**Kick-off: driverless reach stacker forklift**

A warehouse operator wants to move night-shift pallet work off its drivers. It runs its own trucks, employs its own fitters and pays for every repair. We will build it a laser-guided reach forklift that a person can also step onto and drive standing up. Plan for 100 a year.

**Work**
- 1,500 kg at a load centre of 500 mm, lifted to 3 m, with 620 mm of reach.
- Pallets are 1,200 mm wide and 1,000 mm deep, on the floor or in racks. They may stand 40 mm off line sideways.
- A laden lift to 3 m takes 30 s at most.
- Travel at 5 km/h on the level. Laden ramps reach 5 %.
- Six hours of work between charges.

**Site**
- Indoors, on smooth concrete, with dust.
- Doors are 2.6 m high. Waiting bays are 2.8 m long and 1.45 m wide.
- The upper floor allows 2,700 kg for the empty truck with its battery.
- Charging stations exist: 48 V, 125 A, with two contacts one above the other, 90 mm apart. They are centred 474 mm above the floor, on the truck's left.
- Forks must interchange with the fleet's, to ISO 2328 class 2A.

**Safety:** ISO 3691-4 for driverless trucks, and protection from falling loads for the person on board.

**Upkeep:** fitters have hand tools, a hoist and a battery trolley. A battery must come out without a crane. Wearing parts should be few in kind and sold by the trade.

**Cost:** a mid-priced truck. Price matters, but so does the repair bill over its life.

**Means:** our works machines, moulds, cuts, forms, welds and paints. Established suppliers cover castings, forgings, plastics, gears, heat treatment, hydraulics, batteries and electronics.

The designer's answer:

## A pallet wider than the gap between the wheels

All lengths run forward from the body's rear face. A 1,200 mm pallet cannot go down between supporting legs on a truck this narrow. It has to be picked up ahead of them, raised over them and drawn back. That fixes the main stations:

- load axle at 1,760 mm, leg tips at 1,897
- fork face at 1,945 with the reach out, 48 mm past the tips
- fork face at 1,325 with the reach in, so the load centre lies only 65 mm ahead of the axle

Reached out, the load centre is 685 mm ahead of the axle. The load tips with 14.7 kN × 0.685 m = 10.1 kN m.

The forks are 1,000 mm long, as deep as the pallet. At 1,070 mm they would stand 70 mm out behind it, and the tips could push a neighbouring load off its rack.

| Choice | Taken | Alternative | Why it loses |
|---|---|---|---|
| Support | Wheels in two legs beside the load | No legs, mast ahead of the front wheels | Fork face at least 127 + 70 + 290 = 487 mm ahead of the axle. With the same wheelbase the truck is about 3,390 mm long; the bay is 2,800 |
| Reach | Whole mast rolls along the legs | Scissor on a fixed mast | Carriage roller load rises from 21 to 37 kN, track pressure by a third |
| Mast | Two stages | One stage | The carriage's upper rollers reach 370 mm above the forks, so the mast is 3,370 mm high; the door is 2,600 |
| Drive wheel | Left, with a low caster on the right | In the middle | Its 486 mm plate leaves 292 mm on each side to stand in |

The drive unit rises to about 915 mm. The caster fits under a floor 273 mm high, which gives a standing bay 489 mm wide.

## One channel, one roller

Rails and both mast stages use the same 140 × 55 mm channel in S355. Twelve identical 99.5 mm rollers run in it, so the fitters stock one kind.

- **Carriage rollers**, 290 mm apart; the chains pull 835 mm behind the load centre: 14.7 kN × 0.835 m / 0.29 m / 2 = 21 kN each. With the carriage's and forks' own weight and the load shifted 50 mm aside, I estimate 26 kN on one side.
- **Front reach rollers**, 560 mm apart: about 21 kN each with the mast's weight and the load in the middle. All twelve are rated at 45 kN.
- **Track pressure:** 0.418 √(26,000 × 206,000 / (26 × 49.75)) ≈ 850 MPa at worst, on unhardened channel.

Bronze thrust washers guide mast and carriages sideways. Each is stuck on a screwed steel cap with a shim beneath.

## Lifting, tilting, shifting

Two 50 mm rams raise the inner mast, and leaf chains double the movement. The payload alone needs 2 × 14.7 = 29 kN. With mast and carriage I estimate about 100 bar; the lift relief at 115 bar allows 45 kN. At 60 mm/s the rams take 14 l/min, which an 11 cc pump gives at about 1,290 rpm. The 1,470 mm stroke then lasts 24.5 s.

Each barrel floats 4 mm in a collar, so the rollers guide the mast and the ram does not. From collar to head, the 40 mm rod buckles at π²EI/L² ≈ 90 kN; it carries about 20.

The load hangs 655 mm ahead of the tilt pivot and the cylinder pushes 235 mm below it: 14.7 × 655 / 235 = 41 kN, or 82 bar on an 80 mm bore. Tilt runs from 2° down to 5° up. The carrier slides 50 mm each way on flat acetal: two shoes on the tilt plate's top edge, and six pads on its faces. The two pads behind the plate hold the load's moment, at about 8 MPa.

## Moving and stopping 3.8 tonnes

| Axis | Needs | Has |
|---|---|---|
| Traction, 5 % ramp, 2 % rolling drag | 2.6 kN × 0.1715 m = 450 N m | 620 N m through 22:1 |
| Steering at standstill, 15 kN on the tyre | 0.7 × 15 kN × 0.114 / √8 = 420 N m | 490 N m through 240:1 |
| Braking | 1.9 kN to hold on the ramp | 40 N m × 22 / 0.1715 m = 5.1 kN |

The steered gearbox hangs in a four-point slewing bearing. The traction motor stands still above it, so its power cables never twist. Its brackets are welded to a tall spine and to a tie on the left panel, which keeps wheel forces from bending the bulkhead.

Laden and reached out, the load wheels carry (37.3 − 2.2 − 3.7) / 2 ≈ 16 kN each on average, on two 6208 bearings. The 40 mm axle seat then works at 16 kN × 32 mm / 6,280 mm³ = 81 MPa.

## A battery that is also ballast

A sealed lithium pack of 48 V and 300 Ah sits behind the mast; with its steel ballast case it weighs 450 kg. It needs no watering and suits short charges. Its centre is 1,135 mm behind the load axle, where it balances 5.0 kN m, half of the load's tipping moment. Dead weight would have to do that otherwise.

To change it, fitters screw its lock bar to the mast, and the reach cylinder draws the tray out along two runners. The pack then slides sideways onto the trolley.

Two brass strips on the left panel meet the station's contacts. A contactor keeps them dead until the truck docks.

## Pieces and processes for 100 trucks a year

| Family | Material | Process | What it asks of the shape |
|---|---|---|---|
| Chassis plates, covers, tank | S235 | Cut, braked or rolled, welded | Flat blanks, open bends |
| Mast plates, carriages, carrier | S355 | Cut, drilled, welded | Bush seats bored after welding |
| Rails, uprights | S355 channel | Sawn, drilled | Square ends |
| Stubs, thrust caps, hubs, stub axles | S235, S355 | Turned | Two chuckings |
| Pins | 42CrMo4 | Turned, hardened, ground | Plain diameters |
| Steering gears | 42CrMo4 | Turned, hobbed, tempered | Straight teeth |
| Dashboard, hood | ABS | Vacuum-formed | Draft, large radii |
| Pod, lever gate, desk | ABS | Injection-moulded | Even 3 mm walls |
| Slide shoes, pads | Acetal strip | Sawn, drilled | Square ends |
| Hose clamps | Acetal | Milled | Simple blocks |
| Handwheel | A356 | Sand-cast | Thick spokes |
| Lidar base | PA12 | Powder-sintered | No tool |
| Valve driver board | FR4 | Two-layer board | Six screw points |

Motors, gearbox, cylinders, valves, rollers, thrust washers, chains, forged forks, tyres, sensors and controllers are bought.

## Lines to a moving mast

Four hoses and one cable leave the front cover in a loop, pass a clamp on the mast tie, run over a pulley and pass a second clamp on the lift carriage. Split clamps let a hose be changed with its fittings on. Two sealed CAN nodes, on mast and carrier, give each sensor there its own socket, so only one thin lead runs from the chassis to each node.

## Building and repairing it

1. Weld and paint the frames.
2. Fit caster, reach cylinder, wheels and bumper.
3. Put in drive unit and pump through the rear door opening, then electrics, valves and tank.
4. Slide in the battery.
5. Build the mast aside, roll it in, pin it and bolt the rail stops.
6. Hang carrier and forks, then add console, guard, scanners and door.

Six screws hold the drive plate. The writing desk lifts off over oil filler and filter.

## Check against the brief

The model that follows has no forward scanners, harder channel steel or stock hose pulley yet. The first two and the costing hold up its release.

| Target | Verdict |
|---|---|
| 1,500 kg at 500 mm | Met by calculation in rollers, rams and tilt; missed in the tracks, which need a harder steel; stability to be tested |
| 3 m lift, 620 mm reach | Met: fork top 60 to 3,000 mm; 620 mm |
| Lift in 30 s | Met by calculation: 24.5 s |
| 40 mm off line | Met in stroke: 50 mm each way; finding the pallet's offset is to be tested |
| 5 km/h; 5 % ramp | Met by calculation with the mast in and the rear end first: 5.9 km/h, and 5 km/h in bends of 13 m radius (1.39² / 0.15); forks first, creep speed only; 620 N m against 450 |
| Six hours | To be tested: 80 % of 14.4 kWh allows 1.9 kW on average; laden travel takes 1.2 kW at the wheel |
| Door 2.6 m | Met: 2,302 mm over the lidar |
| Bay 2.8 × 1.45 m | Met: 2,471 × 1,300 mm, reach in |
| 2,700 kg | Met on an estimate of 2,300 kg; to be weighed |
| Charging contacts | Met in place: 90 mm apart, centred at 474 mm; to be tested at 125 A. Their fuse is of 160 A (125 / 0.8 = 156), as one of 125 A would run at its full rating. The 35 mm² leads, insulated for 90 °C, carry about 175 A at 40 °C |
| ISO 2328 class 2A | Met for the hooks: 407 mm high, 16 mm lips; the locks of the fleet's forks are to be tried in the 11 mm holes |
| Battery out without a crane | Met for the way out: 620 mm forward on the reach cylinder, then sideways onto the trolley. Steel on steel, that last move takes about 0.3 × 4.4 = 1.3 kN, too much to push by hand: the tray needs rollers, or the trolley a winch, which the operator has to be asked about |
| Few, bought wearing parts | Met for rollers and for load wheel and caster swivel bearings: one kind in 12 places, one in six. Met for the sliding guides: bought bronze washers, one kind in 12 places, and shoes and pads sawn from flat acetal strip; bronze caps and milled shoes would come only from us. Missed for the hose pulley, which only we make: a stock pulley has to be found, and its seat redrawn to suit |
| ISO 3691-4, falling loads | Missed in one point: no safety-rated sensor looks straight ahead of the forks. The rest is to be tested |
| Mid price, repair bill | Not costed; both have to be worked out before release |
| Dust | Rollers, load wheel bearings and slewing ring are sealed. Not shown for the bearings of caster wheels and chain sheaves, for the open traction and pump motors, nor for the fan, which draws in unfiltered air: sealed bearings, a filter and the motors' enclosure have to be settled |

These weak spots stay open:

- Laden and reached out, the drive wheel keeps only about 2.2 kN. The safety controller then allows creep speed only, and the ramp is ruled out. It has its own two-channel switch under the battery deck, which senses the mast's cross plate: closed when the mast is right in, open everywhere else. The reach encoder reports only to the vehicle computer.
- Empty with a driver, the left load wheel also keeps about 2.2 kN. It would lift at an estimated 2.7 m/s² of braking, where brake and rolling drag give (5.1 + 0.5) kN / 2.4 t ≈ 2.3, or at 1.4 m/s² sideways. So the safety controller limits speed in bends from the steering angle. A full stop in a bend lifts no wheel below (1 − 2.3 / 2.7) × 1.4 ≈ 0.2 m/s² sideways. I set the limit at 0.15; braking tests in bends must show whether that is low enough. The motor could brake harder than the brake: its peak of 1,400 N m gives (8.2 + 0.5) / 2.4 ≈ 3.6 m/s². Its braking torque must be limited to the brake's 880 N m, and cut as the brake closes.
- The unhardened tracks will wear and need inspection. Their 850 MPa is also more than S355 bears under repeated rolling without deforming further, 4 × 345 / √3 ≈ 800 MPa. A harder channel steel must be chosen before release.
- The rear corner scanners cannot see ahead of the forks. The small sensors in the fork tips are not safety-rated, so the safety controller allows only creep speed forks first. Safety scanners must watch the way ahead, under the raised load; their place has to be worked out, as the tyres fill the leg tips and longer tips would meet the pallet.

design.py (build123d, millimetres) builds the pieces and their assembly, and ends with product, the parts list, where each made piece names the folder of its shop programs. Its other words: bodies: what moves as one, the first standing still; joins: how the copies of a body hold; joints: a tree, each at 0 in the pose drawn; stops: copies that meet at the end of a range; loops: pins that close a linkage; couples: gears, screws, belts and cables; rolls: how it runs on the floor; springs: their two ends; cables: drawn only; order: each copy with the way it comes from, and how far; show: about six seconds of the product at work; along: threaded on before the wire is fixed; carries: the load of its use; yearly: how many are made in a year; spec: the ratings, loads, sizes and flows of such a product; drives: what moves each axis; tools: tool points with their payload; unit: two parts of one bought reducer or screw. Part 1 of 7:

FILE: design.py
"""Reach stacker forklift AGV: 1,500 kg at 500 mm, 3 m lift, 620 mm reach, 48 V.

x runs to the truck's right, y from the rear face toward the forks, z up from the floor.
Flat plates are drawn in their own XY plane; turned pieces stand on their own Z axis.
Of a pair, copy 1 is the left one.
"""

from functools import cache
from math import acos, cos, degrees, hypot, radians, sin, tan

from build123d import *


UP, DOWN, FORE, AFT, LEFT, RIGHT = (0, 0, 1), (0, 0, -1), (0, 1, 0), (0, -1, 0), (-1, 0, 0), (1, 0, 0)
BOTH = (-1, 1)
PITCH = {4: 0.7, 5: 0.8, 6: 1, 8: 1.25, 10: 1.5, 12: 1.75, 16: 2}  # ISO 261 coarse threads
CLEAR = {4: 4.5, 5: 5.5, 6: 6.6, 8: 9, 10: 11, 12: 13.5, 16: 17.5}  # ISO 273 medium clearance holes
ON_END = (Align.CENTER, Align.CENTER, Align.MIN)
HANGING = (Align.CENTER, Align.CENTER, Align.MAX)


def polar(radius, angle):
    return radius * cos(radians(angle)), radius * sin(radians(angle))


def circle_of(diameter, count, first=0):
    return [polar(diameter / 2, first + 360 * k / count) for k in range(count)]


def corners_of(length, width):
    return [(a * length / 2, b * width / 2) for b in BOTH for a in BOTH]


def shifted(centre, points):
    return [(centre[0] + u, centre[1] + v) for u, v in points]


def symmetric(*half):
    """A right half's corners, followed by their mirror images."""
    return [*half, *((-u, *rest) for u, *rest in reversed(half) if u)]


def side(x):
    """Where a plate drawn in (y, z) stands; its thickness runs to the right of x."""
    return Plane.YZ.offset(x).location


def across(y):
    """Where a plate drawn in (x, z) stands; its thickness runs aft of y."""
    return Plane.XZ.offset(-y).location


def pair(x, thickness):
    return [side(-x - thickness), side(x)]


def toward(point, way):
    return Plane(point, z_dir=way).location


def spots(place, points, z=0):
    return [place * Pos(u, v, z) for u, v in points]


# Body
BODY_HALF, WALL = 545, 10
INNER_HALF = BODY_HALF - WALL
SKIRT_Z, SKIRT_TOP, SILL_Z, LEG_TOP, FLOOR_Z = 95, 305, 283, 280, 273
CORNER_R, CORNER_Y, FACET, SEAM_X = 100, 150, 18, 270
CORNER_X = BODY_HALF - CORNER_R
KNEE_Y = CORNER_Y - CORNER_R * tan(radians(45 - FACET / 2))
FACET_X = BODY_HALF - KNEE_Y / tan(radians(FACET))
BODY_CORNER = [(BODY_HALF, KNEE_Y, CORNER_R), (FACET_X, 0, CORNER_R)]
BULKHEAD_Y, BULKHEAD_T, BULKHEAD_TOP = 440, 12, 1255
BAY_Y = BULKHEAD_Y + BULKHEAD_T
PANEL_FRONT = [(BULKHEAD_Y, SKIRT_Z), (BULKHEAD_Y, LEG_TOP), (820, LEG_TOP), (794, 810, 60), (824, 860, 60), (824, 930, 300), (780, 1237, 35), (420, 1290, 1500)]
PANEL_REAR_Y, WALL_TOP, WALL_WRAP, EDGE_BAR_D = 183, 1245, 55, 16
VENTS, VENT_SIZE = [(553, 968 + 54 * k) for k in range(4)], (172, 22)
SKIRT_HOLES, SKIRT_HOLE_SIZE = [(-120, 213), (120, 213)], (92, 62)
WHEEL_NOTCH = (130, 190)  # along the facet, high
SPINE_X, SPINE_T = 42, 12
PARTITION_X, PARTITION_T, STRIKE_Y = 46, 4, 28
DECK_T, DECK_FRONT = 10, 815
SHELF_Z, SHELF_T, FRONT_Y, BEAM = 864, 6, 770, (40, 6)
LUG_SIZE = (50, 40, 10)
BUMPER_LUGS = [(-110, 30, 0), (110, 30, 0), *((s * (INNER_HALF - 20), y, 90) for s in BOTH for y in (310, 410))]  # x, y, turn
FLOOR_LUGS = [(200, 30, 0), (300, BULKHEAD_Y - 20, 0), (480, BULKHEAD_Y - 20, 0)]
FRONT_SCREWS = [(x, z) for z in (842, 1232) for x in (-420, 0, 420)]
BLOCK_SCREWS, BLOCK = [(375, 611), (653, 611)], 60
CABLE_WINDOW, HOSE_WINDOW, MAST_WINDOW = (-380, 886, 200, 36), (-10, 1028, 96, 124), (-45, 1000, 170, 50)  # x, z, wide, high
WINDOW_R, WAY_D, BULKHEAD_WAYS, SPINE_WAY = 15, 40, [(-503, 519), (0, 245)], (375, 235)
COVER_T, COVER_Z, COVER_H, COVER_SLIT = 2, 1041, 420, 18

# Legs and load wheels
LEG_OUT, LEG_IN, LEG_T, LEG_BEND = 595, 487, 6, 8
AXLE_Y, LOAD_TYRE = 1760, (254, 102, 190)  # outside, width, bore
AXLE_Z = LOAD_TYRE[0] / 2
ARCH_R, NOSE_Y = 133, 1765
NOSE = [(NOSE_Y + 0.8, LEG_TOP), (1897, 263, LEG_BEND + LEG_T), (1897, 177)]
BEARING_6208, SEAT_6208 = (40, 80, 18), 79.97
TYRE_GRIP, TYRE_STRETCH = 0.5, 0.4  # the hubs are 0.5 over the tyres' bores; the bands are drawn stretched, as pressed on
BEARING_GAP, FIRST_BEARING = 26, 24
BEARING_STACK = 2 * BEARING_6208[2] + BEARING_GAP
HUB_FACE = FIRST_BEARING + BEARING_STACK
CAP_SCREWS, CAP_T = circle_of(106, 6), 6

# One channel and one roller serve rails and both mast stages
CHANNEL_H, CHANNEL_W, CHANNEL_T, ROLLER_GAP = 140, 55, 20, 10
ROLLER = (40, 99.5, 28)  # bore, outside, width
SPIGOT_D, COLLAR_D, THRUST_T, SHIM_T = 25, 54, 4.5, 1  # shims of 0.5 to 1.5 set the side play
THRUST_WASHER = (32, 54, 1.5)  # bore, outside, thickness
ROLLER_COLLAR = ROLLER_GAP + 1
MAST_HALF, MAST_Y, PLATE_T = 410, 1250, 20
MAST_REAR, MAST_FRONT = MAST_Y - CHANNEL_H / 2, MAST_Y + CHANNEL_H / 2
INNER_MAST_HALF = MAST_HALF - CHANNEL_W - ROLLER_GAP
CARRIAGE_HALF = INNER_MAST_HALF - CHANNEL_W - ROLLER_GAP
RAIL_X = MAST_HALF + PLATE_T + ROLLER_GAP + CHANNEL_W
RAIL_Z, RAIL_FRONT = SKIRT_Z + CHANNEL_H / 2, 1880

REACH, MAST_LIFT, TILT, SHIFT, STEER, LEVER_THROW = (-215, 405), (-140, 1330), (-2, 5), 50, 90, 15

# Reach carriage and outer mast
BASE_Z, MAST_TOP, TIE_Y, TIE_T, TIE_Z = 100, 2055, 1038, 40, 1632
MAST_FOOT = BASE_Z + PLATE_T
REACH_ROLLERS = [(730, RAIL_Z), (1290, RAIL_Z)]
REACH_PINS = (105, 1105)
STOP_SCREWS = [(RAIL_X - 37, y) for y in (1765, 1795)]
SIDE_PLATE = [(690, BASE_Z, 20), (1332, BASE_Z, 10), (1332, 562, 25), (1180, 580, 40), (1036, 305), (1036, 265), (690, 230, 20)]
CROSS_Y, CROSS_TOP = 1060, 372
RAM_X, RAM_Y, RAM_TOP, RAM = 362, 1125, 1790, (60, 50, 40)  # outside, bore, rod
COLLAR_T, COLLAR_SCREWS, RAM_FLOAT = 8, [(46, -35), (46, 35)], 4
STAY_X, STAY = 308, (60, 15)
STAND_X, HOSE_STAND, STAND_TOP = 200, (60, 12), 900
HOSE_GUARD_X, HOSE_GUARD_Z, HOSE_GUARD_T, HOSE_GUARD_FLANGE, HOSE_GUARD_TAB = -572, (685, 1305), 5, 80, (25, 160)
GUARD_HOLES = [(-470, 920), (-470, 1000), (-470, 1145), (-540, 920), (-540, 1020)]
MAST_CAP_SCREWS, TIE_END = (1205, 1305), 185
PIN_D, PIN_PLAY, EYE_W, CLEVIS_T = 25, 0.06, 40, 15
CLEVIS_X = EYE_W / 2 + 1
BUSH_D, BUSH_L = 32, 20

# Inner mast, chains and hoses
INNER_FOOT, HEAD_T, INNER_ROLLERS, INNER_TIES = 200, 25, (315, 655), (430, 700)
HEAD_Z = MAST_TOP - HEAD_T
SHEAVE_Y, SHEAVE_Z, SHEAVE_R, CHAIN_X, CHAIN_D = 1150, 1920, 55, 240, 16
CHAIN_W, CHAIN_PIN, CHAIN_SLOT, CHAIN_LACING = 22, 6, 5.3, 4.9  # ISO 4347 LH1044 (BL544): 4 x 4 plates of 2.44, 22.5 over the pins
SHEAVE_W, SHEAVE_GROOVE = 36, 26
SHEAVE_COLLAR = CARRIAGE_HALF - CHAIN_X - SHEAVE_W / 2
ANCHOR_HEAD, ANCHOR_PIN_Z, ANCHOR_SHANK, ANCHOR_RISES = 31, 22, 115, (48, 23)  # the heads stand clear of tie and beam: 55 of take-up
PULLEY_X, PULLEY_W, PULLEY_COLLAR = -70, 74, 10
HOSE_PITCH, CLAMP_T, CLAMP_H, CLAMP_PINCH = 13, 10, 20, 0.2
HOSE_LINES = [PULLEY_X + HOSE_PITCH * k for k in range(-2, 3)]
MAST_CLAMP, STAND_CLAMP = ((10, 10, 8, 10, 10), 38), ((6, 14, 6), 23)  # the lines' diameters, x of the screws

# Lift carriage, tilt frame, carrier and forks
CARRIAGE_ROLLERS, CARRIAGE_FOOT, CARRIAGE_TOP = (370, 660), 310, 740
CARRIAGE_FOOT_Y, CARRIAGE_FOOT_T = MAST_REAR + 10, 40
CARRIAGE_STOP = (45, 130, 15)
FORK_LIFT = (MAST_LIFT[0], MAST_TOP - CARRIAGE_ROLLERS[1] - ROLLER[1] / 2)  # the stops lie 15 beyond the rams' stroke
ANCHOR_Z, BEAM_T = 480, 25
PIVOT, TILT_PINS, TILT_Z = (1385, 660), (1225, 1405), 425
FORK_Z, FORK_Y, FORK_X, FORK = 340, 1540, 260, (40, 100, 1000)
TIP_T, TIP_R, TAPER_Y = 18, 23, 2050
TIP_SENSORS, TIP_RECESS, SENSOR_L, FORK_BORE = (-21, 21), 7, 32, 5
FORK_WAY = [(FORK[2] - TIP_RECESS - SENSOR_L, -TIP_T / 2), (-FORK[0], -FORK[0] / 2)]  # from each sensor to the heel
CARRIER_Y, CARRIER_T, CARRIER_HALF, LIP_HALF = FORK_Y - FORK[0], 30, 533, 340
LIP, LIP_R, LIP_Z = (16, 14), 2, (374, 781)  # ISO 2328 class 2A: 407 high, lips 16 thick
CARRIER_BACK, PAD_T = CARRIER_Y - CARRIER_T, 6
TILT_Y, TILT_T, TILT_HALF, TILT_FOOT, TILT_TOP = CARRIER_BACK - PAD_T, 25, 310, 410, 730
TILT_BACK = TILT_Y - TILT_T
RIB_Z, RIB = 460, (480, 60, 20)
HOOK, HOOK_T, HOOK_PLAY = 53.5, 16, 0.5
CARRIER_EYE, CARRIER_EYE_D, CARRIER_EYE_BEND = (70, 78), 10, 20  # wide and high, on the centre line
HOOK_BEVEL = 14  # at 45 degrees, for the hook's weld
SHOE_X, SHOE_L, SHOE_SCREWS = 170, 120, (-35, 35)
PADS, PAD_SCREWS = [(-250, 440), (250, 440), (-170, 708), (170, 708)], [(-25, 0), (25, 0)]  # behind the upper two, a second pair shares their threads
KEEPER_X, KEEPER_Z, KEEPER_SCREWS = 160, TILT_FOOT - 2 - HOOK_T, (-16, 16)
SHIFT_Y, SHIFT_Z, SHIFT_EYES, SHIFT_EYE = TILT_BACK - 28, 610, (-170, 130), (46, 20)  # the eyes' outside and width
SHIFT_JAW, SHIFT_NOSE, SHIFT_CLEVIS_W, SHIFT_SCREWS = SHIFT_EYE[1] / 2 + 1, 26, 60, corners_of(40, 32)
BACKREST_BAR, BACKREST_FOOT, BACKREST_TOP, BACKREST_R = (12, 45), 595, 1262, 60
BACKREST_SCREWS, BACKREST_MID, SLATS = (620, 735), 945, range(-400, 401, 200)

# Drive unit
DRIVE_X, DRIVE_Y, DRIVE_TYRE = -260, 225, (343, 114, 203)
DRIVE_Z = DRIVE_TYRE[0] / 2
MODULE, RING_TEETH, PINION_TEETH, GEAR_W, GEAR_Z, BACKLASH = 3, 108, 18, 30, 405, 0.15
PINION_AT = polar(MODULE * (RING_TEETH + PINION_TEETH) / 2, -40)
SLEW_Z, DRIVE_PLATE_Z, DRIVE_PLATE_T = GEAR_Z + GEAR_W, 480, 25
MOTOR_Z, MOTOR_PILOT, STEER_PILOT, MOTOR_L, FLANGE_T = DRIVE_PLATE_Z + DRIVE_PLATE_T, 130, 65, 315, 12
RING_SCREWS, SLEW_SCREWS, MOTOR_SCREWS = circle_of(190, 8), circle_of(270, 6, -10), circle_of(228, 4, 5)
STEER_SCREWS, BRAKE_SCREWS, ENCODER_SCREWS, WHEEL_SCREWS = circle_of(130, 4, 5), circle_of(132, 3), circle_of(64, 2), circle_of(105, 6)
BRACKET_T, BRACKET_SCREWS, BRACKET_TIE, TIE_TOP = 25, (-75, 55, 180), (165, 55), DRIVE_PLATE_Z - 15  # the tie's length and height
BRACKET_X = -DRIVE_X - SPINE_X + BRACKET_T / 2  # the inner bracket lies on the left spine
DRIVE_PLATE_SCREWS = [(s * BRACKET_X, y) for s in BOTH for y in BRACKET_SCREWS]
HELICAL_RATIO, BEVEL_RATIO, LAY_X, BRAKE_L, WHEEL_WEB = 2.75, 8, -90, 65, (-10, 6)
RING_SPIGOT, PINION_BORE, KEY_W, KEY_TOP = 159.92, 22, 6, 13.8  # DIN 6885 key 6 x 6
SLEW_PILOT, SLEW_SUNK = 300, 3
FIXTURE_HOLES = [(-195, -80), (-195, 180), (195, 180), (195, -30)]  # they hold the plate on the mill
SLEW_H = DRIVE_PLATE_Z + SLEW_SUNK - SLEW_Z

# Caster
CASTER_X, CASTER_Y, TRAIL, CASTER_WHEEL, YOKE_T = 310, 225, 40, (130, 55), 30
ARM_PIVOT, ARM_Z, ARM_T, ARM_SWING, ARM_BOSS = (95, 170), 160, 20, (-2.7, 2.7), (50, 2 * SPINE_X - 2)
STEM_Z, CASTER_BEARING_Z, HOUSING_SCREWS = 132, 150, circle_of(120, 4, 45)
SPRING_X, SPRING_Y, SPRING_D, SPRING_WIRE, SPRING_COILS, SPRING_FREE = 440, 105, 66, 8, 9, 196  # the pair puts 3.7 kN on the wheel, and 120 N more for each mm of its 10 up or down
# Empty, with a driver, the left load wheel keeps 2.2 kN, and would lift at 2.7 m/s2 of braking (brake and rolling drag give 2.3) or 1.4 sideways.
# The drive wheel has 11 kN or more with the mast in; laden and reached out it keeps 2.2 kN, and the safety controller then allows creep speed only.
POT, POT_Z, POT_FLOOR_T, POT_WEB, SEAT_T = (80, 4), 108, 8, 12, 15  # the pots are tube: outside, wall
SPRINGS = [(SPRING_X, CASTER_Y + s * SPRING_Y) for s in BOTH]
SPRING_L = FLOOR_Z - SEAT_T - POT_Z
ARM_TIP, BUMP_X, BUMP_L = INNER_HALF - 15, 488, 100
BUMP_TOP = round(FLOOR_Z - SEAT_T - (BUMP_X + 7 - ARM_PIVOT[0]) * sin(radians(ARM_SWING[1])), 1)  # the screw is set back as the drive tyre wears
DROOP_BLOCK, DROOP_SCREWS = (30, 25, 80), (-22, 22)
DROOP_TOP = round(ARM_Z + (ARM_TIP - ARM_PIVOT[0]) * sin(radians(ARM_SWING[0])))

# Hydraulic supply
PUMP_AT, PUMP_Z, PUMP_BRACKET_T = (-75, 325), 650, 8
RUBBER_D, RUBBER_T, RUBBER_FITTED, SLEEVE_D, SLEEVE_BORE, PUMP_WASHER_T = 24, 8, 7, 12, 8.4, 2
SLEEVE_L = FLANGE_T + 2 * RUBBER_FITTED  # the screws tighten on the sleeves, and each ear of the motor floats between two squeezed rings
PUMP_EARS, PUMP_SCREWS, PUMP_BRACKET_SCREWS = circle_of(196, 4, 45), circle_of(110, 2), [(x, z) for x in (-55, 55) for z in (-55, -100)]
TANK_X, TANK_Y, TANK_Z, TANK, TANK_T, TANK_R, LID_T = 380, 607.5, SHELF_Z + 6, (234, 295, 290), 3, 30, 6
TANK_SCREWS, SUCTION, STUB = [(-137, 80), (137, 80)], (-100, 40), (25, 2)
FILTER_AT, FILLER_AT, DRAIN_AT = (-12, 60), (-12, -78), (0, 70)
VALVE_SCREWS = [(x, z) for x in (70, 180) for z in (-155, -178)]
SECTIONS, RETURN_PORT = {"Lift": 15, "Tilt": 65, "Reach": 115, "Shift": 165}, (200, 5)
TRAVEL_SCREWS = [(x, -65) for x in (-9, 9)]
LOWERING_AT, LOWERING_VALVE = (0, 290), (100, 40, 30)

# Battery
DECK_TOP, TRAY_T, TRAY_GAP = LEG_TOP + DECK_T, 5, 1.5
BATTERY, BATTERY_Y, BATTERY_Z = (948, 327, 420), 461, DECK_TOP + TRAY_T
BATTERY_FRONT, BATTERY_TOP, PLUG_AT = BATTERY_Y + BATTERY[1], BATTERY_Z + BATTERY[2], (-330, 735)
LOCK_T, LOCK_H, GUIDE, RUNNER_X, RUNNER_T, RUNNER_FRONT = 25, 40, (40, 300, 30), 455, 20, 1330
LOCK_Y, LOCK_Z, LOCK_SCREWS = BATTERY_FRONT + LOCK_T / 2, DECK_TOP + LOCK_H / 2, (-120, 120)
BATTERY_SCREWS, DRAW_HOLES, PUSH_SCREWS, PUSH_L = (-450, 450), (-255, 255), (-290, 290), 40
PUSH_TIP = BATTERY_FRONT + LOCK_T + 0.3 - REACH[0]  # set with the mast right in

# Electrics
HEAT_T, HEAT_SCREWS = 10, [(-270, 1225), (-270, 1100), (-465, 925), (-75, 925)]
FOOT_T = 4
INVERTER, SMALL_DRIVER, CONTACTOR, FUSE, FUSE_BLOCK, PLUG = (190, 150, 70), (130, 100, 45), (56, 56, 80), (90, 30, 30), (108, 70, 33), (140, 70, 33)
COMPUTER, SAFETY, DRAW_WIRE, SMALL_SENSOR, PEDAL, HORN = (200, 120, 60), (120, 100, 70), (100, 80, 70), (60, 30, 20), (120, 140, 22), (120, 90, 35)
RELAY, NODE = (100, 50, 70), (150, 50, 28)
HEAT_UNITS = {"Traction controller": (INVERTER, -378, 1160), "Pump controller": (INVERTER, -162, 1160), "Steering driver": (SMALL_DRIVER, -400, 1005),
              "Converter": (SMALL_DRIVER, -255, 1005), "Main contactor": (CONTACTOR, -125, 1040), "Main fuse": (FUSE, -125, 955)}
SHELF_UNITS = {"Vehicle computer": (COMPUTER, -370, 698), "Safety controller": (SAFETY, -185, 698), "Branch fuses": (FUSE_BLOCK, -125, 585), "Valve relay": (RELAY, 160, 720)}
HORN_AT, REACH_WIRE_AT, LIFT_WIRE_AT, LEVEL_AT, PALLET_AT, PEDAL_AT = (-430, 1010), (200, 180), (-180, 300), (120, 520), (0, FORK_Z + SMALL_SENSOR[1] / 2), (180, 330)
MAST_NODE_AT, FORK_NODE_AT, SENSOR_PLATE_T = (150, 300), (0, 425), 6
WIRE_RISE, WIRE_ARM, WIRE_ARM_Z = 45, 50, 50
BOARD_AT, BOARD, BOARD_SCREWS, BOARD_RISE = (10, 690), (150, 100, 1.6), [(x, y) for x in (-70, 0, 70) for y in (-45, 45)], 10
SUPPLY_PLUG, BUS_PLUG, COIL_PLUGS = (-66, -32), (-20, -40), [(14 * k, 40) for k in range(-4, 5) if k]
FAN_AT, FAN, FAN_SCREWS, FAN_FOOT_SCREWS = (553, 1050), (120, 25), corners_of(105, 105), [(-486, 520), (-486, 586)]
FAN_X, FAN_BORE, GRILLE_SLOT, GRILLE_PITCH = -526, 114, 6, 10
BATTERY_HOLE, BATTERY_HOLE_D, BAY_STOP_AT, SIDE_STOP_AT = (-270, 585), 60, (330, 1110), (520, 1215)

# Charging plate
CHARGE_AT, CHARGE, CHARGE_TOP, CHARGE_RIM = (507, 474), (304, 188, 22), (216, 156), 6
STRIP, STRIP_Y, STRIP_SUNK, STRIP_SCREW_X, CHARGE_SCREWS = (200, 42, 8), 45, 7, 80, [(-88, 0), (88, 0)]
TERMINAL_D, TERMINAL_IN, LUG_T, LUG_L, LUG_D = 20, WALL + 16, 3, 38, 12

# Bumper and corner scanners
BUMPER_T, EDGE, BUMPER_FRONT = 12, (22, 30), 730
EDGE_RAIL, RAIL_WALL, RAIL_BACK, RAIL_SLOT, FOOT_PLAY, BUMPER_FLANGE_T = 8, 2, 3, 14, 0.2, 6  # the edge's C-rail, and the flat bar behind it
EDGE_Z, FLANGE_IN, EDGE_LEAD = SKIRT_Z - EDGE[1], EDGE[0] + EDGE_RAIL, (335, 78)
BUMPER = [(650, BUMPER_FRONT), (650, -14, 70), (245, -146, 200)]
SOLE_X, BUMPER_TIP_Y = (LEG_OUT - LEG_T + RAIL_X) / 2, 690
SCANNER_OUT, SCANNER_Z, SCANNER_W, SCANNER_H, SCANNER_BRACKET_T = 172, 250, 80, 75, 8
SCANNER_SCREWS, GUARD_SCREWS, GUARD_T = [(0, -20), (0, 20)], [(-22, -26), (12, -26)], 3
SCANNER_BEVEL, SCAN_WINDOW = 12, (-115, -125)  # the guard's prongs end above the window

# Door and hood
DOOR_T, DOOR_Z, DOOR_TOP, DOOR_EDGE_Y, DOOR_STEP, DOOR_LOW = 3, 308, 1310, 178, 1250, 1215
DOOR_OVALS, OVAL = [(-116, 413 + 100 * k) for k in range(5)], (120, 37)
LATCH_AT, LATCH_WINDOW, BOLT_Y, BOLT_THROW = (-110, 962), (62, 100), 38, 18
DOOR_SWITCH_X, DOOR_SWITCH, DOOR_SWITCH_GAP, LOCK_BARREL_D = 0, (12, 60), 2.5, 18
REACH_SWITCH_AT = (-80, CROSS_Y - PLATE_T + REACH[0] - DOOR_SWITCH_GAP, 250)  # the same switch, just behind the cross plate when the mast is right in
SWITCH_LUG, SWITCH_LUG_Y = (40, 6, 50), 795
HINGE_AT, HINGE_Z, HINGE_T, HINGE_PIN = (-535.5, 170), (450, 1080), 8, 6
DOOR_OPEN, CHECK_Z, CHECK_ANGLE, CHECK_PEG = 90, 1120, 50, (140, -18)
HOOD_Z, SHELL_T, RIM_GAP, HOOD_TOP, HOOD_FRONT, HOOD_FRAME_T = 1180, 3, 0.5, 1308, 383, 6
HOOD_SCREWS = [(-460, 190), (-460, 330)]
WHEEL_AT, WHEEL_Z, HANDWHEEL_D, KNOB_AT, COLUMN_SCREWS = (-146, 175), 1290, 205, polar(90.5, 85), circle_of(84, 3)
WHEEL_HUB, KNOB_Z, COLUMN_D, COLUMN_KEY = (-34, 10), 14, 16, (5, 10.3)  # DIN 6885 keyway

# Console
DASH_Z, DASH_REAR = 1313, 385
DASH_PLAN = symmetric((533, DASH_REAR, 45), (533, 565, 45), (500, 612, 15), (500, 775, 45))
DASH_SCREWS = [(-460, 420), (470, 420), (-100, 740), (200, 740)]
POD_AT, POD, POD_SLOPE, POD_SCREWS = (-135, 617), (235, 165, 52), 27, corners_of(130, 181)
BROW_AT, BROW_L, BROW_R = (54, -8), 150, 14  # the bead over the pod's face: up the face, and out of it
GAUGE_AT, GAUGE_SCREWS, KEY_AT = (30, 8), [(-57, 0), (57, 0)], (-65, -5)
LEVER_Y, LEVER_Z, LEVER_HUB, LEVER_KNEE, LEVER_BEND = 540, 1270, 32, 100, 30
LEVER_D, LEVER_BOSS, LEVER_SUNK, GRIP_SUNK = 12, 19, 16, 24
LEVERS = {"Lift": (15, -10, 137), "Tilt": (65, 0, 107), "Reach": (115, 14, 84), "Travel": (232, 18, 60)}  # x, lean, length past the knee
GATE_R, GATE, GATE_X, GATE_SCREWS = 89, (272, 176), 123.5, [(x, y) for x in (160, 190) for y in (-60, 60)]
DESK_AT, DESK, DESK_SCREWS = (368, 590), (180, 300), [(-72, 52), (72, 52)]
HATCH, NUT_FLANGE = (120, 264, 20), 0.8  # under the desk, over oil filler and filter
DASH_RIBS, DASH_RIB = [(-380, y) for y in range(450, 571, 30)], (180, 18, 2)
STOP_AT, SWITCH_D, PILOT_D = (487, 540), 20, 3.5
SCREEN_AT, SCREEN_TURN, SCREEN_LEAN, SCREEN, SCREEN_RISE, STAND_T = (-313, 685), 26, 12, (290, 40, 200), 14, 4
VESA, STAND_SCREWS = shifted((0, 100), corners_of(75, 75)), [(-30, 8), (30, 8)]  # VESA MIS-D 75
HANDLE_X, HANDLE_D, HANDLE_BEND, PAD_FOAM, HANDLE_SCREWS = 485, 20, 28, 20, [(215, 1262), (190, 1002)]

# Guard
POST, POST_AT, POST_LEAN = (30, 100, 4), (672, 1230), 3.5
POST_SCREWS = [(714, 1024), (714, 1164)]
FOOT_REAR, FOOT_FRONT, FOOT_Z, FOOT_KNEE, FOOT_NOTCH = 618, 728, 960, (650, 1160), (659, 687, 1195)
POST_BLOCK = (POST[0], 30, 60)
POST_BLOCKS = [(FOOT_REAR - POST_BLOCK[1] / 2 - 0.5, 1195), (FOOT_FRONT + POST_BLOCK[1] / 2 + 0.5, 990)]
ROOF_FRONT, ROOF_SLOPE, ROOF_T, RIM_H, RIM_LOW = (700, 2174), 4.3, 6, 70, 46
RIM_KNEE, RIM_ANGLE, RIM_R, RIM_SEAM = -575, 20, 1300, (-347, -297)
RIM_CORNERS = [(BODY_HALF, RIM_KNEE, CORNER_R), (0, RIM_KNEE - BODY_HALF * tan(radians(RIM_ANGLE)), RIM_R), (-BODY_HALF, RIM_KNEE, CORNER_R)]
LIDAR_AT, LIDAR_RISE, LIDAR_SCREWS, LIDAR_FIXINGS = (0, -364), 29, corners_of(120, 90), circle_of(56, 3, 30)
HEADLAMPS, SPOTS, CAMERA_AT = [(-440, -100), (440, -100)], [(-425, -185), (188, -580)], (327, -580)
TURN_LAMP_Z, TURN_LAMP_SCREWS = 716, (-35, 35)
POST_ENTRIES, ENTRY_D = (865, 890), 16  # cable entries

# Frames that several pieces share
DRIVE = Pos(DRIVE_X, DRIVE_Y, 0)
DRIVE_AXLE = DRIVE * toward((0, 0, DRIVE_Z), RIGHT)
PINION = DRIVE * Pos(*PINION_AT, 0)
CASTER = Pos(CASTER_X, CASTER_Y, 0)
PUMP = Pos(*PUMP_AT, PUMP_Z)
TANK_PLACE = Pos(TANK_X, TANK_Y, TANK_Z)
LID = TANK_PLACE * Pos(0, 0, TANK[2])
VALVES = Pos(0, LEVER_Y, LEVER_Z)
ROOF = Pos(0, *ROOF_FRONT) * Rot(-ROOF_SLOPE, 0, 0)
LIDAR_SEAT = Rot(ROOF_SLOPE, 0, 0) * Pos(0, 0, LIDAR_RISE)
POSTS = [Pos(s * (INNER_HALF - POST[0] / 2), *POST_AT) * Rot(POST_LEAN, 0, 0) for s in BOTH]
AXLES = [toward((s * RAIL_X, AXLE_Y, AXLE_Z), (s, 0, 0)) for s in BOTH]
SCANNERS = [Pos(s * CORNER_X, CORNER_Y, SCANNER_Z) * Rot(0, 0, -90 + 45 * s) * Pos(SCANNER_OUT, 0, 0) for s in BOTH]
BATTERY_PLACE, PLUG_PLACE = Pos(0, BATTERY_Y + BATTERY[1] / 2, BATTERY_Z), Pos(*PLUG_AT, BATTERY_TOP)
CHARGER = Plane((-BODY_HALF, *CHARGE_AT), x_dir=AFT, z_dir=LEFT).location
CHECK = Pos(*HINGE_AT) * Rot(0, 0, CHECK_ANGLE)
DESK_TOP = Pos(0, 0, 25) * Rot(3.5, 0, 0)
POD_FACE = Pos(0, 0, POD[2]) * Rot(POD_SLOPE, 0, 0)
STAND = Pos(*SCREEN_AT, DASH_Z) * Rot(0, 0, SCREEN_TURN)
SCREEN_ON_STAND = Pos(0, 0, SCREEN_RISE) * Rot(-SCREEN_LEAN, 0, 0)


def facing(x, y, z):
    """Where a unit sits on a face that looks forward."""
    return Plane((x, y, z), x_dir=RIGHT, z_dir=FORE).location


def on_roof(v, w):
    point = (ROOF * Pos(0, v, w)).position
    return point.Y, point.Z


def unit_screws(size):
    """Large units have four feet, small ones two."""
    length, width, _ = size
    return corners_of(length - 14, width - 14) if width >= 100 else [(s * (length / 2 - 7), 0) for s in BOTH]


# ---------------------------------------------------------------- features


def outline(*corners):
    """A face through corners (u, v); a third number is a radius, or a chamfer if it is negative."""
    with BuildSketch() as sketch:
        Polygon(*(corner[:2] for corner in corners), align=None)
        for u, v, *size in corners:
            if size and size[0]:
                vertex = sketch.vertices().sort_by_distance((u, v, 0))[0]
                fillet(vertex, size[0]) if size[0] > 0 else chamfer(vertex, -size[0])
    return sketch.sketch


def rounded(length, width, radius, centre=(0, 0)):
    (u0, v0), _, _, (u1, v1) = shifted(centre, corners_of(length, width))
    return outline((u0, v0, radius), (u1, v0, radius), (u1, v1, radius), (u0, v1, radius))


def inset(path, depth, closed=False):
    """The path that runs to the left of this one, with its bends concentric."""
    points, moved = [Vector(*corner[:2]) for corner in path], []
    for k, here in enumerate(points):
        before = (here - points[k - 1]).normalized() if k or closed else None
        after = (points[(k + 1) % len(points)] - here).normalized() if k + 1 < len(points) or closed else before
        before = after if before is None else before
        normal = Vector(-before.Y - after.Y, before.X + after.X) / (1 + before.dot(after))
        radius = [max(r - depth if before.cross(after).Z > 0 else r + depth, 0) for r in path[k][2:]]
        moved.append((here.X + normal.X * depth, here.Y + normal.Y * depth, *radius))
    return moved


def bent(path, thickness):
    """The section of a bent sheet whose metal lies to the left of the path."""
    return outline(*path, *reversed(inset(path, thickness)))


def pad(face, height, at=Location(), mode=Mode.ADD):
    extrude(at * face, height, dir=Plane(at).z_dir, mode=mode)


def pocket(face, height, at=Location()):
    pad(face, height, at, Mode.SUBTRACT)


def turned(*profile, at=Location(), mode=Mode.ADD):
    """Revolves corners (radius, z) about the Z axis of at."""
    revolve(at * (Plane.XZ * outline(*profile)), Axis(at), mode=mode)


def rod(diameter, length, *places, mode=Mode.ADD):
    with Locations(*places or [Location()]):
        Cylinder(diameter / 2, length, align=ON_END, mode=mode)


def block(xs, ys, zs, mode=Mode.ADD):
    with Locations((min(xs), min(ys), min(zs))):
        Box(*(abs(b - a) for a, b in (xs, ys, zs)), align=Align.MIN, mode=mode)


def holes(diameter, places, depth=None):
    """Through holes, or holes that go down from each place by depth."""
    with Locations(*places):
        Hole(diameter / 2) if depth is None else Cylinder(diameter / 2, depth, align=HANGING, mode=Mode.SUBTRACT)


def slots(size, places, thickness, turn=0):
    with BuildSketch() as sketch, Locations(*places):
        SlotOverall(*size, rotation=turn)
    pocket(sketch.sketch, thickness)


def tapped(size, places, depth):
    """Blind threads, with the tap drill three pitches deeper."""
    core, drilled = round(size - PITCH[size] + 0.001, 1) / 2, depth + 3 * PITCH[size]
    for place in places:
        turned((0, 0), (size / 2, 0), (size / 2, -depth), (core, -depth), (core, -drilled), (0, -drilled - 0.6 * core), at=place, mode=Mode.SUBTRACT)


def countersunk(size, places, depth, sunk=0):
    """Clearance holes for ISO 10642 heads."""
    head, shank = 1.12 * size + sunk, CLEAR[size] / 2
    for place in places:
        turned((0, 0), (head, 0), (shank, shank - head), (shank, -depth), (0, -depth), at=place, mode=Mode.SUBTRACT)


def gear_face(teeth):
    """Involute teeth at 20 degrees, the first one on the X axis."""
    pitch = MODULE * teeth / 2
    base, tip, root = pitch * cos(radians(20)), pitch + MODULE, pitch - 1.25 * MODULE
    involute = lambda r: degrees(tan(acos(base / r)) - acos(base / r))
    half = lambda r: 90 / teeth - degrees(BACKLASH / 2 / pitch) + involute(pitch) - involute(max(r, base))
    low = max(root, base)
    radii = [low + (tip + 0.5 - low) * k / 4 for k in range(5)]
    flank = lambda r, s: polar(r, 180 / teeth + s * (180 / teeth - half(r)))
    with BuildSketch() as gap:
        with BuildLine():
            for s in BOTH:
                Spline(*(flank(r, s) for r in radii))
                if low > root:
                    Line(flank(root, s), flank(low, s))
            ThreePointArc(flank(root, -1), polar(root, 180 / teeth), flank(root, 1))
            Line(flank(radii[-1], -1), flank(radii[-1], 1))
        make_face()
    with BuildSketch() as sketch:
        Circle(tip)
        with PolarLocations(0, teeth):
            add(gap.sketch, mode=Mode.SUBTRACT)
    return sketch.sketch

# ---------------------------------------------------------------- chassis


def body_path(start_y, *rest):
    """The right rear corner of the body in plan, from the rear face round to the side."""
    return [*rest, *reversed(BODY_CORNER), (BODY_HALF, start_y)]


def flipped(path):
    return [(-u, *rest) for u, *rest in reversed(path)]


def left_facet():
    """A plane on the outside of the left rear facet; its x runs toward the middle from the blend's corner."""
    return Plane((-FACET_X, 0, 0), x_dir=(*polar(1, -FACET), 0), z_dir=(*polar(1, -90 - FACET), 0)).location


def scanner_hole(s):
    return toward((s * (CORNER_X + polar(CORNER_R + 1, 45)[0]), CORNER_Y - polar(CORNER_R + 1, 45)[1], SCANNER_Z - 35), (s, -1, 0))


@cache
def make_left_panel():
    outer = [toward((-BODY_HALF, y, z), LEFT) for y, z in POST_SCREWS + BLOCK_SCREWS]
    with BuildPart() as part:
        pad(outline((CORNER_Y, SKIRT_Z), *PANEL_FRONT, (PANEL_REAR_Y, DOOR_TOP), (PANEL_REAR_Y, SKIRT_TOP), (CORNER_Y, SKIRT_TOP)), WALL, side(-BODY_HALF))
        pad(bent(flipped(body_path(CORNER_Y + 1, (SEAM_X, 0))), WALL), SKIRT_TOP - SKIRT_Z, Pos(0, 0, SKIRT_Z))
        pocket(outline((-WHEEL_NOTCH[0], 0), (60, 0), (60, WHEEL_NOTCH[1]), (-WHEEL_NOTCH[0], WHEEL_NOTCH[1], 20)), 60, left_facet() * Pos(0, 0, -50))
        with BuildSketch(Plane(side(-BODY_HALF))), Locations(*VENTS):
            SlotOverall(*VENT_SIZE)
        extrude(amount=WALL, mode=Mode.SUBTRACT)
        countersunk(12, outer, WALL)
        holes(8, spots(CHARGER, CHARGE_SCREWS), WALL)
        holes(30, spots(CHARGER, [(0, s * STRIP_Y) for s in BOTH]), WALL)
        holes(12, [scanner_hole(-1)], 2 * WALL)
    return part.part


@cache
def make_right_panel():
    wrap = polar(2 * CORNER_R, -WALL_WRAP)
    outer = lambda points: [toward((BODY_HALF, y, z), RIGHT) for y, z in points]
    with BuildPart() as part:
        pad(bent(body_path(CORNER_Y + 1, (SEAM_X, 0)), WALL), WALL_TOP - SKIRT_Z, Pos(0, 0, SKIRT_Z))
        pocket(outline((CORNER_X, CORNER_Y), (CORNER_X + wrap[0], CORNER_Y + wrap[1]), (0, -50), (0, CORNER_Y)), WALL_TOP, Pos(0, 0, SILL_Z))
        pad(outline((CORNER_Y, SKIRT_Z), *PANEL_FRONT, (190, 1300, 25), (165, WALL_TOP), (CORNER_Y, WALL_TOP)), WALL, side(INNER_HALF))
        countersunk(12, outer(POST_SCREWS), WALL)
        countersunk(8, outer(HANDLE_SCREWS + [(CASTER_Y + y, DROOP_TOP - DROOP_BLOCK[1] / 2) for y in DROOP_SCREWS]), WALL)
        holes(SWITCH_D + 0.5, outer([SIDE_STOP_AT]), WALL)
        holes(12, [scanner_hole(1)], 2 * WALL)
    return part.part


@cache
def make_rear_skirt():
    with BuildPart() as part:
        pad(outline((-SEAM_X, SKIRT_Z), (SEAM_X, SKIRT_Z), (SEAM_X, SILL_Z), (PARTITION_X, SILL_Z), (PARTITION_X, SKIRT_TOP), (-SEAM_X, SKIRT_TOP)), WALL)
        slots(SKIRT_HOLE_SIZE, SKIRT_HOLES, WALL)
    return part.part


@cache
def make_centre_plate():
    """The bulkhead between machinery and battery; its ears close the legs."""
    with BuildPart() as part:
        pad(outline(*symmetric((LEG_OUT, SKIRT_Z), (LEG_OUT, LEG_TOP, LEG_BEND + LEG_T), (INNER_HALF, LEG_TOP), (INNER_HALF, BULKHEAD_TOP))), BULKHEAD_T)
        for x, z, wide, high in (CABLE_WINDOW, HOSE_WINDOW):
            pocket(rounded(wide, high, WINDOW_R, (x, z)), BULKHEAD_T)
        pocket(rounded(2 * SPINE_X, 80, 15, (0, RAIL_Z)), BULKHEAD_T)
        holes(WAY_D, BULKHEAD_WAYS)
        holes(10, shifted((PUMP_AT[0], PUMP_Z), PUMP_BRACKET_SCREWS))
        holes(8, HEAT_SCREWS + shifted((0, LEVER_Z), VALVE_SCREWS))
        holes(6, shifted(REACH_WIRE_AT, unit_screws(DRAW_WIRE)) + shifted(HORN_AT, unit_screws(HORN)) + shifted((LEVERS["Travel"][0], LEVER_Z), TRAVEL_SCREWS))
    return part.part


def spine(*top):
    with BuildPart() as part:
        pad(outline((WALL, SKIRT_Z), (BULKHEAD_Y, SKIRT_Z), *top), SPINE_T)
        holes(PIN_D, [(REACH_PINS[0], RAIL_Z)])
        holes(WAY_D, [SPINE_WAY])
    return part.part


@cache
def make_spine():
    return spine((BULKHEAD_Y, FLOOR_Z), (WALL, FLOOR_Z))


@cache
def make_drive_spine():
    """The inner drive bracket is lap-welded to it; it spans from bulkhead to rear skirt, so that the wheel's forces do not bend the bulkhead."""
    return spine((BULKHEAD_Y, TIE_TOP), (DRIVE_Y + BRACKET_SCREWS[0] - 45, TIE_TOP, 30), (WALL, SKIRT_TOP))


def channel(length):
    """Mast channel: its back lies on x = 0 and its flanges point to +x."""
    half, inside = CHANNEL_H / 2, CHANNEL_H / 2 - CHANNEL_T
    pad(outline((0, -half), (CHANNEL_W, -half), (CHANNEL_W, -inside), (CHANNEL_T, -inside), (CHANNEL_T, inside), (CHANNEL_W, inside), (CHANNEL_W, half), (0, half)), length)


def rail(up):
    with BuildPart() as part:
        channel(RAIL_FRONT - BAY_Y)
        turned((0, 0), (SPIGOT_D / 2, 0), (SPIGOT_D / 2, -11), (0, -11 - 0.3 * SPIGOT_D), at=toward((0, up * (AXLE_Z - RAIL_Z), AXLE_Y - BAY_Y), LEFT), mode=Mode.SUBTRACT)
        holes(CLEAR[10], [toward((RAIL_X - x, up * CHANNEL_H / 2, y - BAY_Y), (0, up, 0)) for x, y in STOP_SCREWS], CHANNEL_T)
    return part.part


@cache
def make_left_rail():
    return rail(-1)


@cache
def make_right_rail():
    return rail(1)


@cache
def make_reach_stop():
    with BuildPart() as part:
        block((-15, 15), (-30, 30), (-40, 0))
        holes(10, [(0, s * (STOP_SCREWS[1][1] - STOP_SCREWS[0][1]) / 2) for s in BOTH])
    return part.part


@cache
def make_right_leg():
    bend = LEG_BEND + LEG_T
    with BuildPart() as part:
        pad(bent([(LEG_OUT, SKIRT_Z), (LEG_OUT, LEG_TOP, bend), (LEG_IN, LEG_TOP, bend), (LEG_IN, SKIRT_Z + CHANNEL_H)], LEG_T), NOSE_Y - BAY_Y)
        holes(2 * ARCH_R, [toward((LEG_OUT, AXLE_Z, NOSE_Y - AXLE_Y), RIGHT)], LEG_T)
    return part.part


@cache
def make_left_leg():
    with BuildPart() as part:
        add(make_right_leg())
        mirror(about=Plane.YZ, mode=Mode.REPLACE)
    return part.part


@cache
def make_leg_sole():
    with BuildPart() as part:
        half = (LEG_OUT - LEG_T - RAIL_X) / 2
        block((-half, half), (BAY_Y, AXLE_Y - 145), (0, LEG_T))
        holes(6, [(0, BUMPER_TIP_Y)])
    return part.part


@cache
def make_leg_nose():
    with BuildPart() as part:
        pad(bent(NOSE[::-1], LEG_T), LEG_OUT - LEG_IN)
    return part.part


@cache
def make_leg_cheek():
    foot, knee, start = inset(NOSE[::-1], LEG_T)
    with BuildPart() as part:
        pad(outline(start, (NOSE_Y, foot[1]), foot, knee), LEG_T)
        holes(2 * ARCH_R, [(AXLE_Y, AXLE_Z)])
    return part.part


@cache
def make_bottom_tie():
    with BuildPart() as part:
        pad(rounded(2 * RAIL_X - 12, 200, 10), WALL)
    return part.part


@cache
def make_battery_deck():
    with BuildPart() as part:
        block((-INNER_HALF, INNER_HALF), (BAY_Y, DECK_FRONT), (0, DECK_T))
        holes(10, [(x, LOCK_Y) for x in LOCK_SCREWS])
    return part.part


@cache
def make_battery_runner():
    """Stands on a rail, level with the deck; the pair carries the battery's tray through the whole reach stroke."""
    with BuildPart() as part:
        block((-RUNNER_T / 2, RUNNER_T / 2), (DECK_FRONT, RUNNER_FRONT), (SKIRT_Z + CHANNEL_H, DECK_TOP))
    return part.part


@cache
def make_switch_lug():
    """Hangs under the battery deck and holds the reach switch."""
    wide, thick, high = SWITCH_LUG
    with BuildPart() as part:
        block((-wide / 2, wide / 2), (0, thick), (-high, 0))
        holes(DOOR_SWITCH[0] + 0.5, [toward((0, thick, REACH_SWITCH_AT[2] - LEG_TOP), FORE)], thick)
    return part.part


@cache
def make_shelf():
    with BuildPart() as part:
        pad(bent([(FRONT_Y, -36), (FRONT_Y, 0, 2 * SHELF_T + 1), (BAY_Y, 0)], SHELF_T), 2 * INNER_HALF, side(-INNER_HALF))
        holes(6, [point for size, x, y in SHELF_UNITS.values() for point in shifted((x, y), unit_screws(size))] + FAN_FOOT_SCREWS)
        holes(6, shifted((TANK_X, TANK_Y), TANK_SCREWS))
        holes(4, shifted(BOARD_AT, BOARD_SCREWS))
        holes(BATTERY_HOLE_D, [BATTERY_HOLE])
        holes(WAY_D, shifted((TANK_X, TANK_Y), [DRAIN_AT]))
        holes(6, [facing(x, FRONT_Y, z - SHELF_Z) for x, z in FRONT_SCREWS[:3]], SHELF_T)
    return part.part


def angle_bar(leg, wall, length):
    """Along x, with its corner on the axis."""
    pad(outline((0, 0), (leg, 0), (leg, wall), (wall, wall), (wall, leg), (0, leg)), length, side(-length / 2))


@cache
def make_front_beam():
    with BuildPart() as part:
        angle_bar(*BEAM, 2 * INNER_HALF)
        holes(6, [(x, FRONT_Y - y) for x, y in DASH_SCREWS[2:]])
        holes(6, [facing(x, 0, BULKHEAD_TOP - z) for x, z in FRONT_SCREWS[3:]])
    return part.part


@cache
def make_console_ledge():
    with BuildPart() as part:
        pad(outline(*symmetric((INNER_HALF, DASH_REAR + 1), (INNER_HALF, BULKHEAD_Y))), SHELF_T)
        holes(6, DASH_SCREWS[:2])
    return part.part


@cache
def make_front_cover():
    """The slit lets it come off with the mast's hoses in place."""
    x, z, wide, high = MAST_WINDOW
    with BuildPart() as part:
        pad(rounded(2 * INNER_HALF - 4, COVER_H, 5, (0, COVER_Z)), COVER_T)
        pocket(rounded(wide, high, WINDOW_R, (x, z)), COVER_T)
        block((x - COVER_SLIT / 2, x + COVER_SLIT / 2), (COVER_Z - COVER_H / 2, z), (0, COVER_T), Mode.SUBTRACT)
        holes(CLEAR[6], FRONT_SCREWS)
    return part.part


@cache
def make_partition():
    """The left wall of the standing bay; its flange is the door's stop and the latch's strike, and holds the door switch."""
    with BuildPart() as part:
        pad(bent([(-45, STRIKE_Y), (PARTITION_X, STRIKE_Y, 2 * PARTITION_T), (PARTITION_X, BULKHEAD_Y)], PARTITION_T), HOOD_Z - FLOOR_Z)
        for low, high in ((0, LATCH_AT[1] - 30 - FLOOR_Z), (LATCH_AT[1] + 30 - FLOOR_Z, HOOD_Z)):
            block((-50, 12), (0, 50), (low, high), Mode.SUBTRACT)
        holes(SWITCH_D + 0.5, [toward((PARTITION_X, BAY_STOP_AT[0], BAY_STOP_AT[1] - FLOOR_Z), RIGHT)], PARTITION_T)
        holes(DOOR_SWITCH[0] + 0.5, [toward((DOOR_SWITCH_X, STRIKE_Y, LATCH_AT[1] - FLOOR_Z), AFT)], PARTITION_T)
    return part.part


@cache
def make_hood_frame():
    rear = inset(flipped(body_path(CORNER_Y + 2, (-10, 0))), DOOR_T + 2)
    edge = PARTITION_X - PARTITION_T
    with BuildPart() as part:
        pad(outline((-INNER_HALF, BULKHEAD_Y), (-INNER_HALF, PANEL_REAR_Y + 10), (-520, PANEL_REAR_Y + 10), (-520, rear[0][1]), *rear, (rear[-1][0], 45), (edge, 45), (edge, BULKHEAD_Y)), HOOD_FRAME_T)
        pocket(rounded(190, 280, 30, (-320, 225)), HOOD_FRAME_T)
        holes(6, HOOD_SCREWS + shifted(WHEEL_AT, COLUMN_SCREWS))
        holes(62, [WHEEL_AT])
    return part.part


@cache
def make_lug():
    with BuildPart() as part:
        Box(*LUG_SIZE, align=ON_END)
        holes(8, [(0, 0)])
    return part.part


@cache
def make_edge_bar():
    with BuildPart() as part:
        rod(EDGE_BAR_D, WALL_TOP - SILL_Z)
    return part.part


@cache
def make_drive_bracket():
    rear, front = BRACKET_SCREWS[0] - 30, BULKHEAD_Y - DRIVE_Y
    with BuildPart() as part:
        pad(outline((rear, 0), (rear, -50, 10), (front - 60, -170, 30), (front, -170), (front, 0)), BRACKET_T)
        tapped(12, [toward((y, 0, BRACKET_T / 2), FORE) for y in BRACKET_SCREWS], 24)
    return part.part


@cache
def make_bracket_tie():
    """Welded between the outer drive bracket and the left panel, which takes the wheel's forces in its own plane."""
    length, height = BRACKET_TIE
    with BuildPart() as part:
        block((-INNER_HALF, DRIVE_X - BRACKET_X - BRACKET_T / 2), (0, length), (-height, 0))
    return part.part


def floor_plan():
    return outline((PARTITION_X + 1, BULKHEAD_Y - 1), *inset(body_path(BULKHEAD_Y - 1, (PARTITION_X + 1, 0)), WALL + 1))


@cache
def make_floor_plate():
    with BuildPart() as part:
        pad(floor_plan(), 6)
        holes(CLEAR[8], [lug[:2] for lug in FLOOR_LUGS])
        holes(6, shifted(PEDAL_AT, unit_screws(PEDAL)))
        holes(12, [PEDAL_AT])
    return part.part


@cache
def make_floor_mat():
    grid = [(x, y) for x in range(90, 480, 45) for y in range(75, 400, 45) if (x > 270 or y < 240) and x - y < 370]
    with BuildPart() as part:
        pad(floor_plan(), 5)
        pocket(rounded(PEDAL[0] + 2, PEDAL[1] + 2, 5, PEDAL_AT), 5)
        holes(16, [lug[:2] for lug in FLOOR_LUGS])
        holes(20, grid)
    return part.part

@cache
def make_back_pad():
    with BuildPart() as part:
        pad(outline((240, 960, 20), (425, 990, 20), (425, 1240, 10), (372, 1240, 10), (372, 1288, 20), (240, 1294, 20)), PAD_FOAM)
        slots((200, 15), [(y, 1115) for y in (280, 315, 350)], PAD_FOAM, turn=90)
    return part.part


def handle_path():
    """The centre line, from wall to wall."""
    (y0, z0), (y1, z1) = HANDLE_SCREWS
    return [(INNER_HALF, y0, z0), *((HANDLE_X, y, z) for y, z in ((y0, z0), (168, 1350), (100, 1350), (100, z1), (y1, z1))), (INNER_HALF, y1, z1)]


@cache
def make_grab_handle():
    with BuildPart() as part:
        with BuildLine() as path:
            FilletPolyline(*handle_path(), radius=HANDLE_BEND)
        with BuildSketch(Plane(handle_path()[0], z_dir=LEFT)):
            Circle(HANDLE_D / 2)
        sweep(path=path.wire())
        tapped(8, [toward((INNER_HALF, y, z), RIGHT) for y, z in HANDLE_SCREWS], 13)
    return part.part


# ---------------------------------------------------------------- bumper, scanners, charging plate


def bumper_path(depth=0):
    return inset(symmetric(*BUMPER)[::-1], depth)


def bumper_band(depths, low):
    """A layer of the bumper between two depths, that keeps low from its top and bottom."""
    return Pos(0, 0, low) * bent(bumper_path(depths[0]), depths[1] - depths[0]), EDGE[1] - 2 * low


def rail_screws(depth):
    """Two or three on each straight, at most 300 apart; they point inward from this depth."""
    path, places = [Vector(u, v, EDGE[1] / 2) for u, v, *_ in bumper_path()], []
    for start, end in zip(path, path[1:]):
        count, outside = round((end - start).length / 250), (end - start).normalized().cross(Vector(UP))
        places += [toward(start + (end - start) * (k + 0.5) / count - outside * depth, outside) for k in range(count)]
    return places


def edge_lead_hole(depth):
    return toward((depth - BUMPER[0][0], EDGE_LEAD[0], EDGE_LEAD[1] - EDGE_Z), LEFT)


@cache
def make_bumper_carrier():
    front = BUMPER_FRONT
    with BuildPart() as part:
        pad(outline(*bumper_path(FLANGE_IN + BUMPER_FLANGE_T), (RAIL_X, front), (RAIL_X, 55, 60), (-RAIL_X, 55, 60), (-RAIL_X, front)), BUMPER_T)
        holes(400, [(DRIVE_X, DRIVE_Y)])
        holes(CLEAR[8], [lug[:2] for lug in BUMPER_LUGS])
        holes(CLEAR[6], [(s * SOLE_X, BUMPER_TIP_Y) for s in BOTH])
    return part.part


@cache
def make_bumper_flange():
    """Welded round the carrier's rim, it backs the safety edge over its whole height."""
    with BuildPart() as part:
        pad(*bumper_band((FLANGE_IN, FLANGE_IN + BUMPER_FLANGE_T), 0))
        holes(4, rail_screws(FLANGE_IN), BUMPER_FLANGE_T + 1)
        holes(8, [edge_lead_hole(FLANGE_IN)], BUMPER_FLANGE_T + 1)
    return part.part


@cache
def make_bumper_rail():
    floor = FLANGE_IN - RAIL_BACK
    with BuildPart() as part:
        pad(*bumper_band((EDGE[0], FLANGE_IN), 0))
        pocket(*bumper_band((EDGE[0] + RAIL_WALL, floor), RAIL_WALL))
        pocket(*bumper_band((EDGE[0] - 1, floor - 1), (EDGE[1] - RAIL_SLOT) / 2))
        countersunk(4, rail_screws(floor), RAIL_BACK + 1)
        holes(8, [edge_lead_hole(floor)], RAIL_BACK + 1)
    return part.part
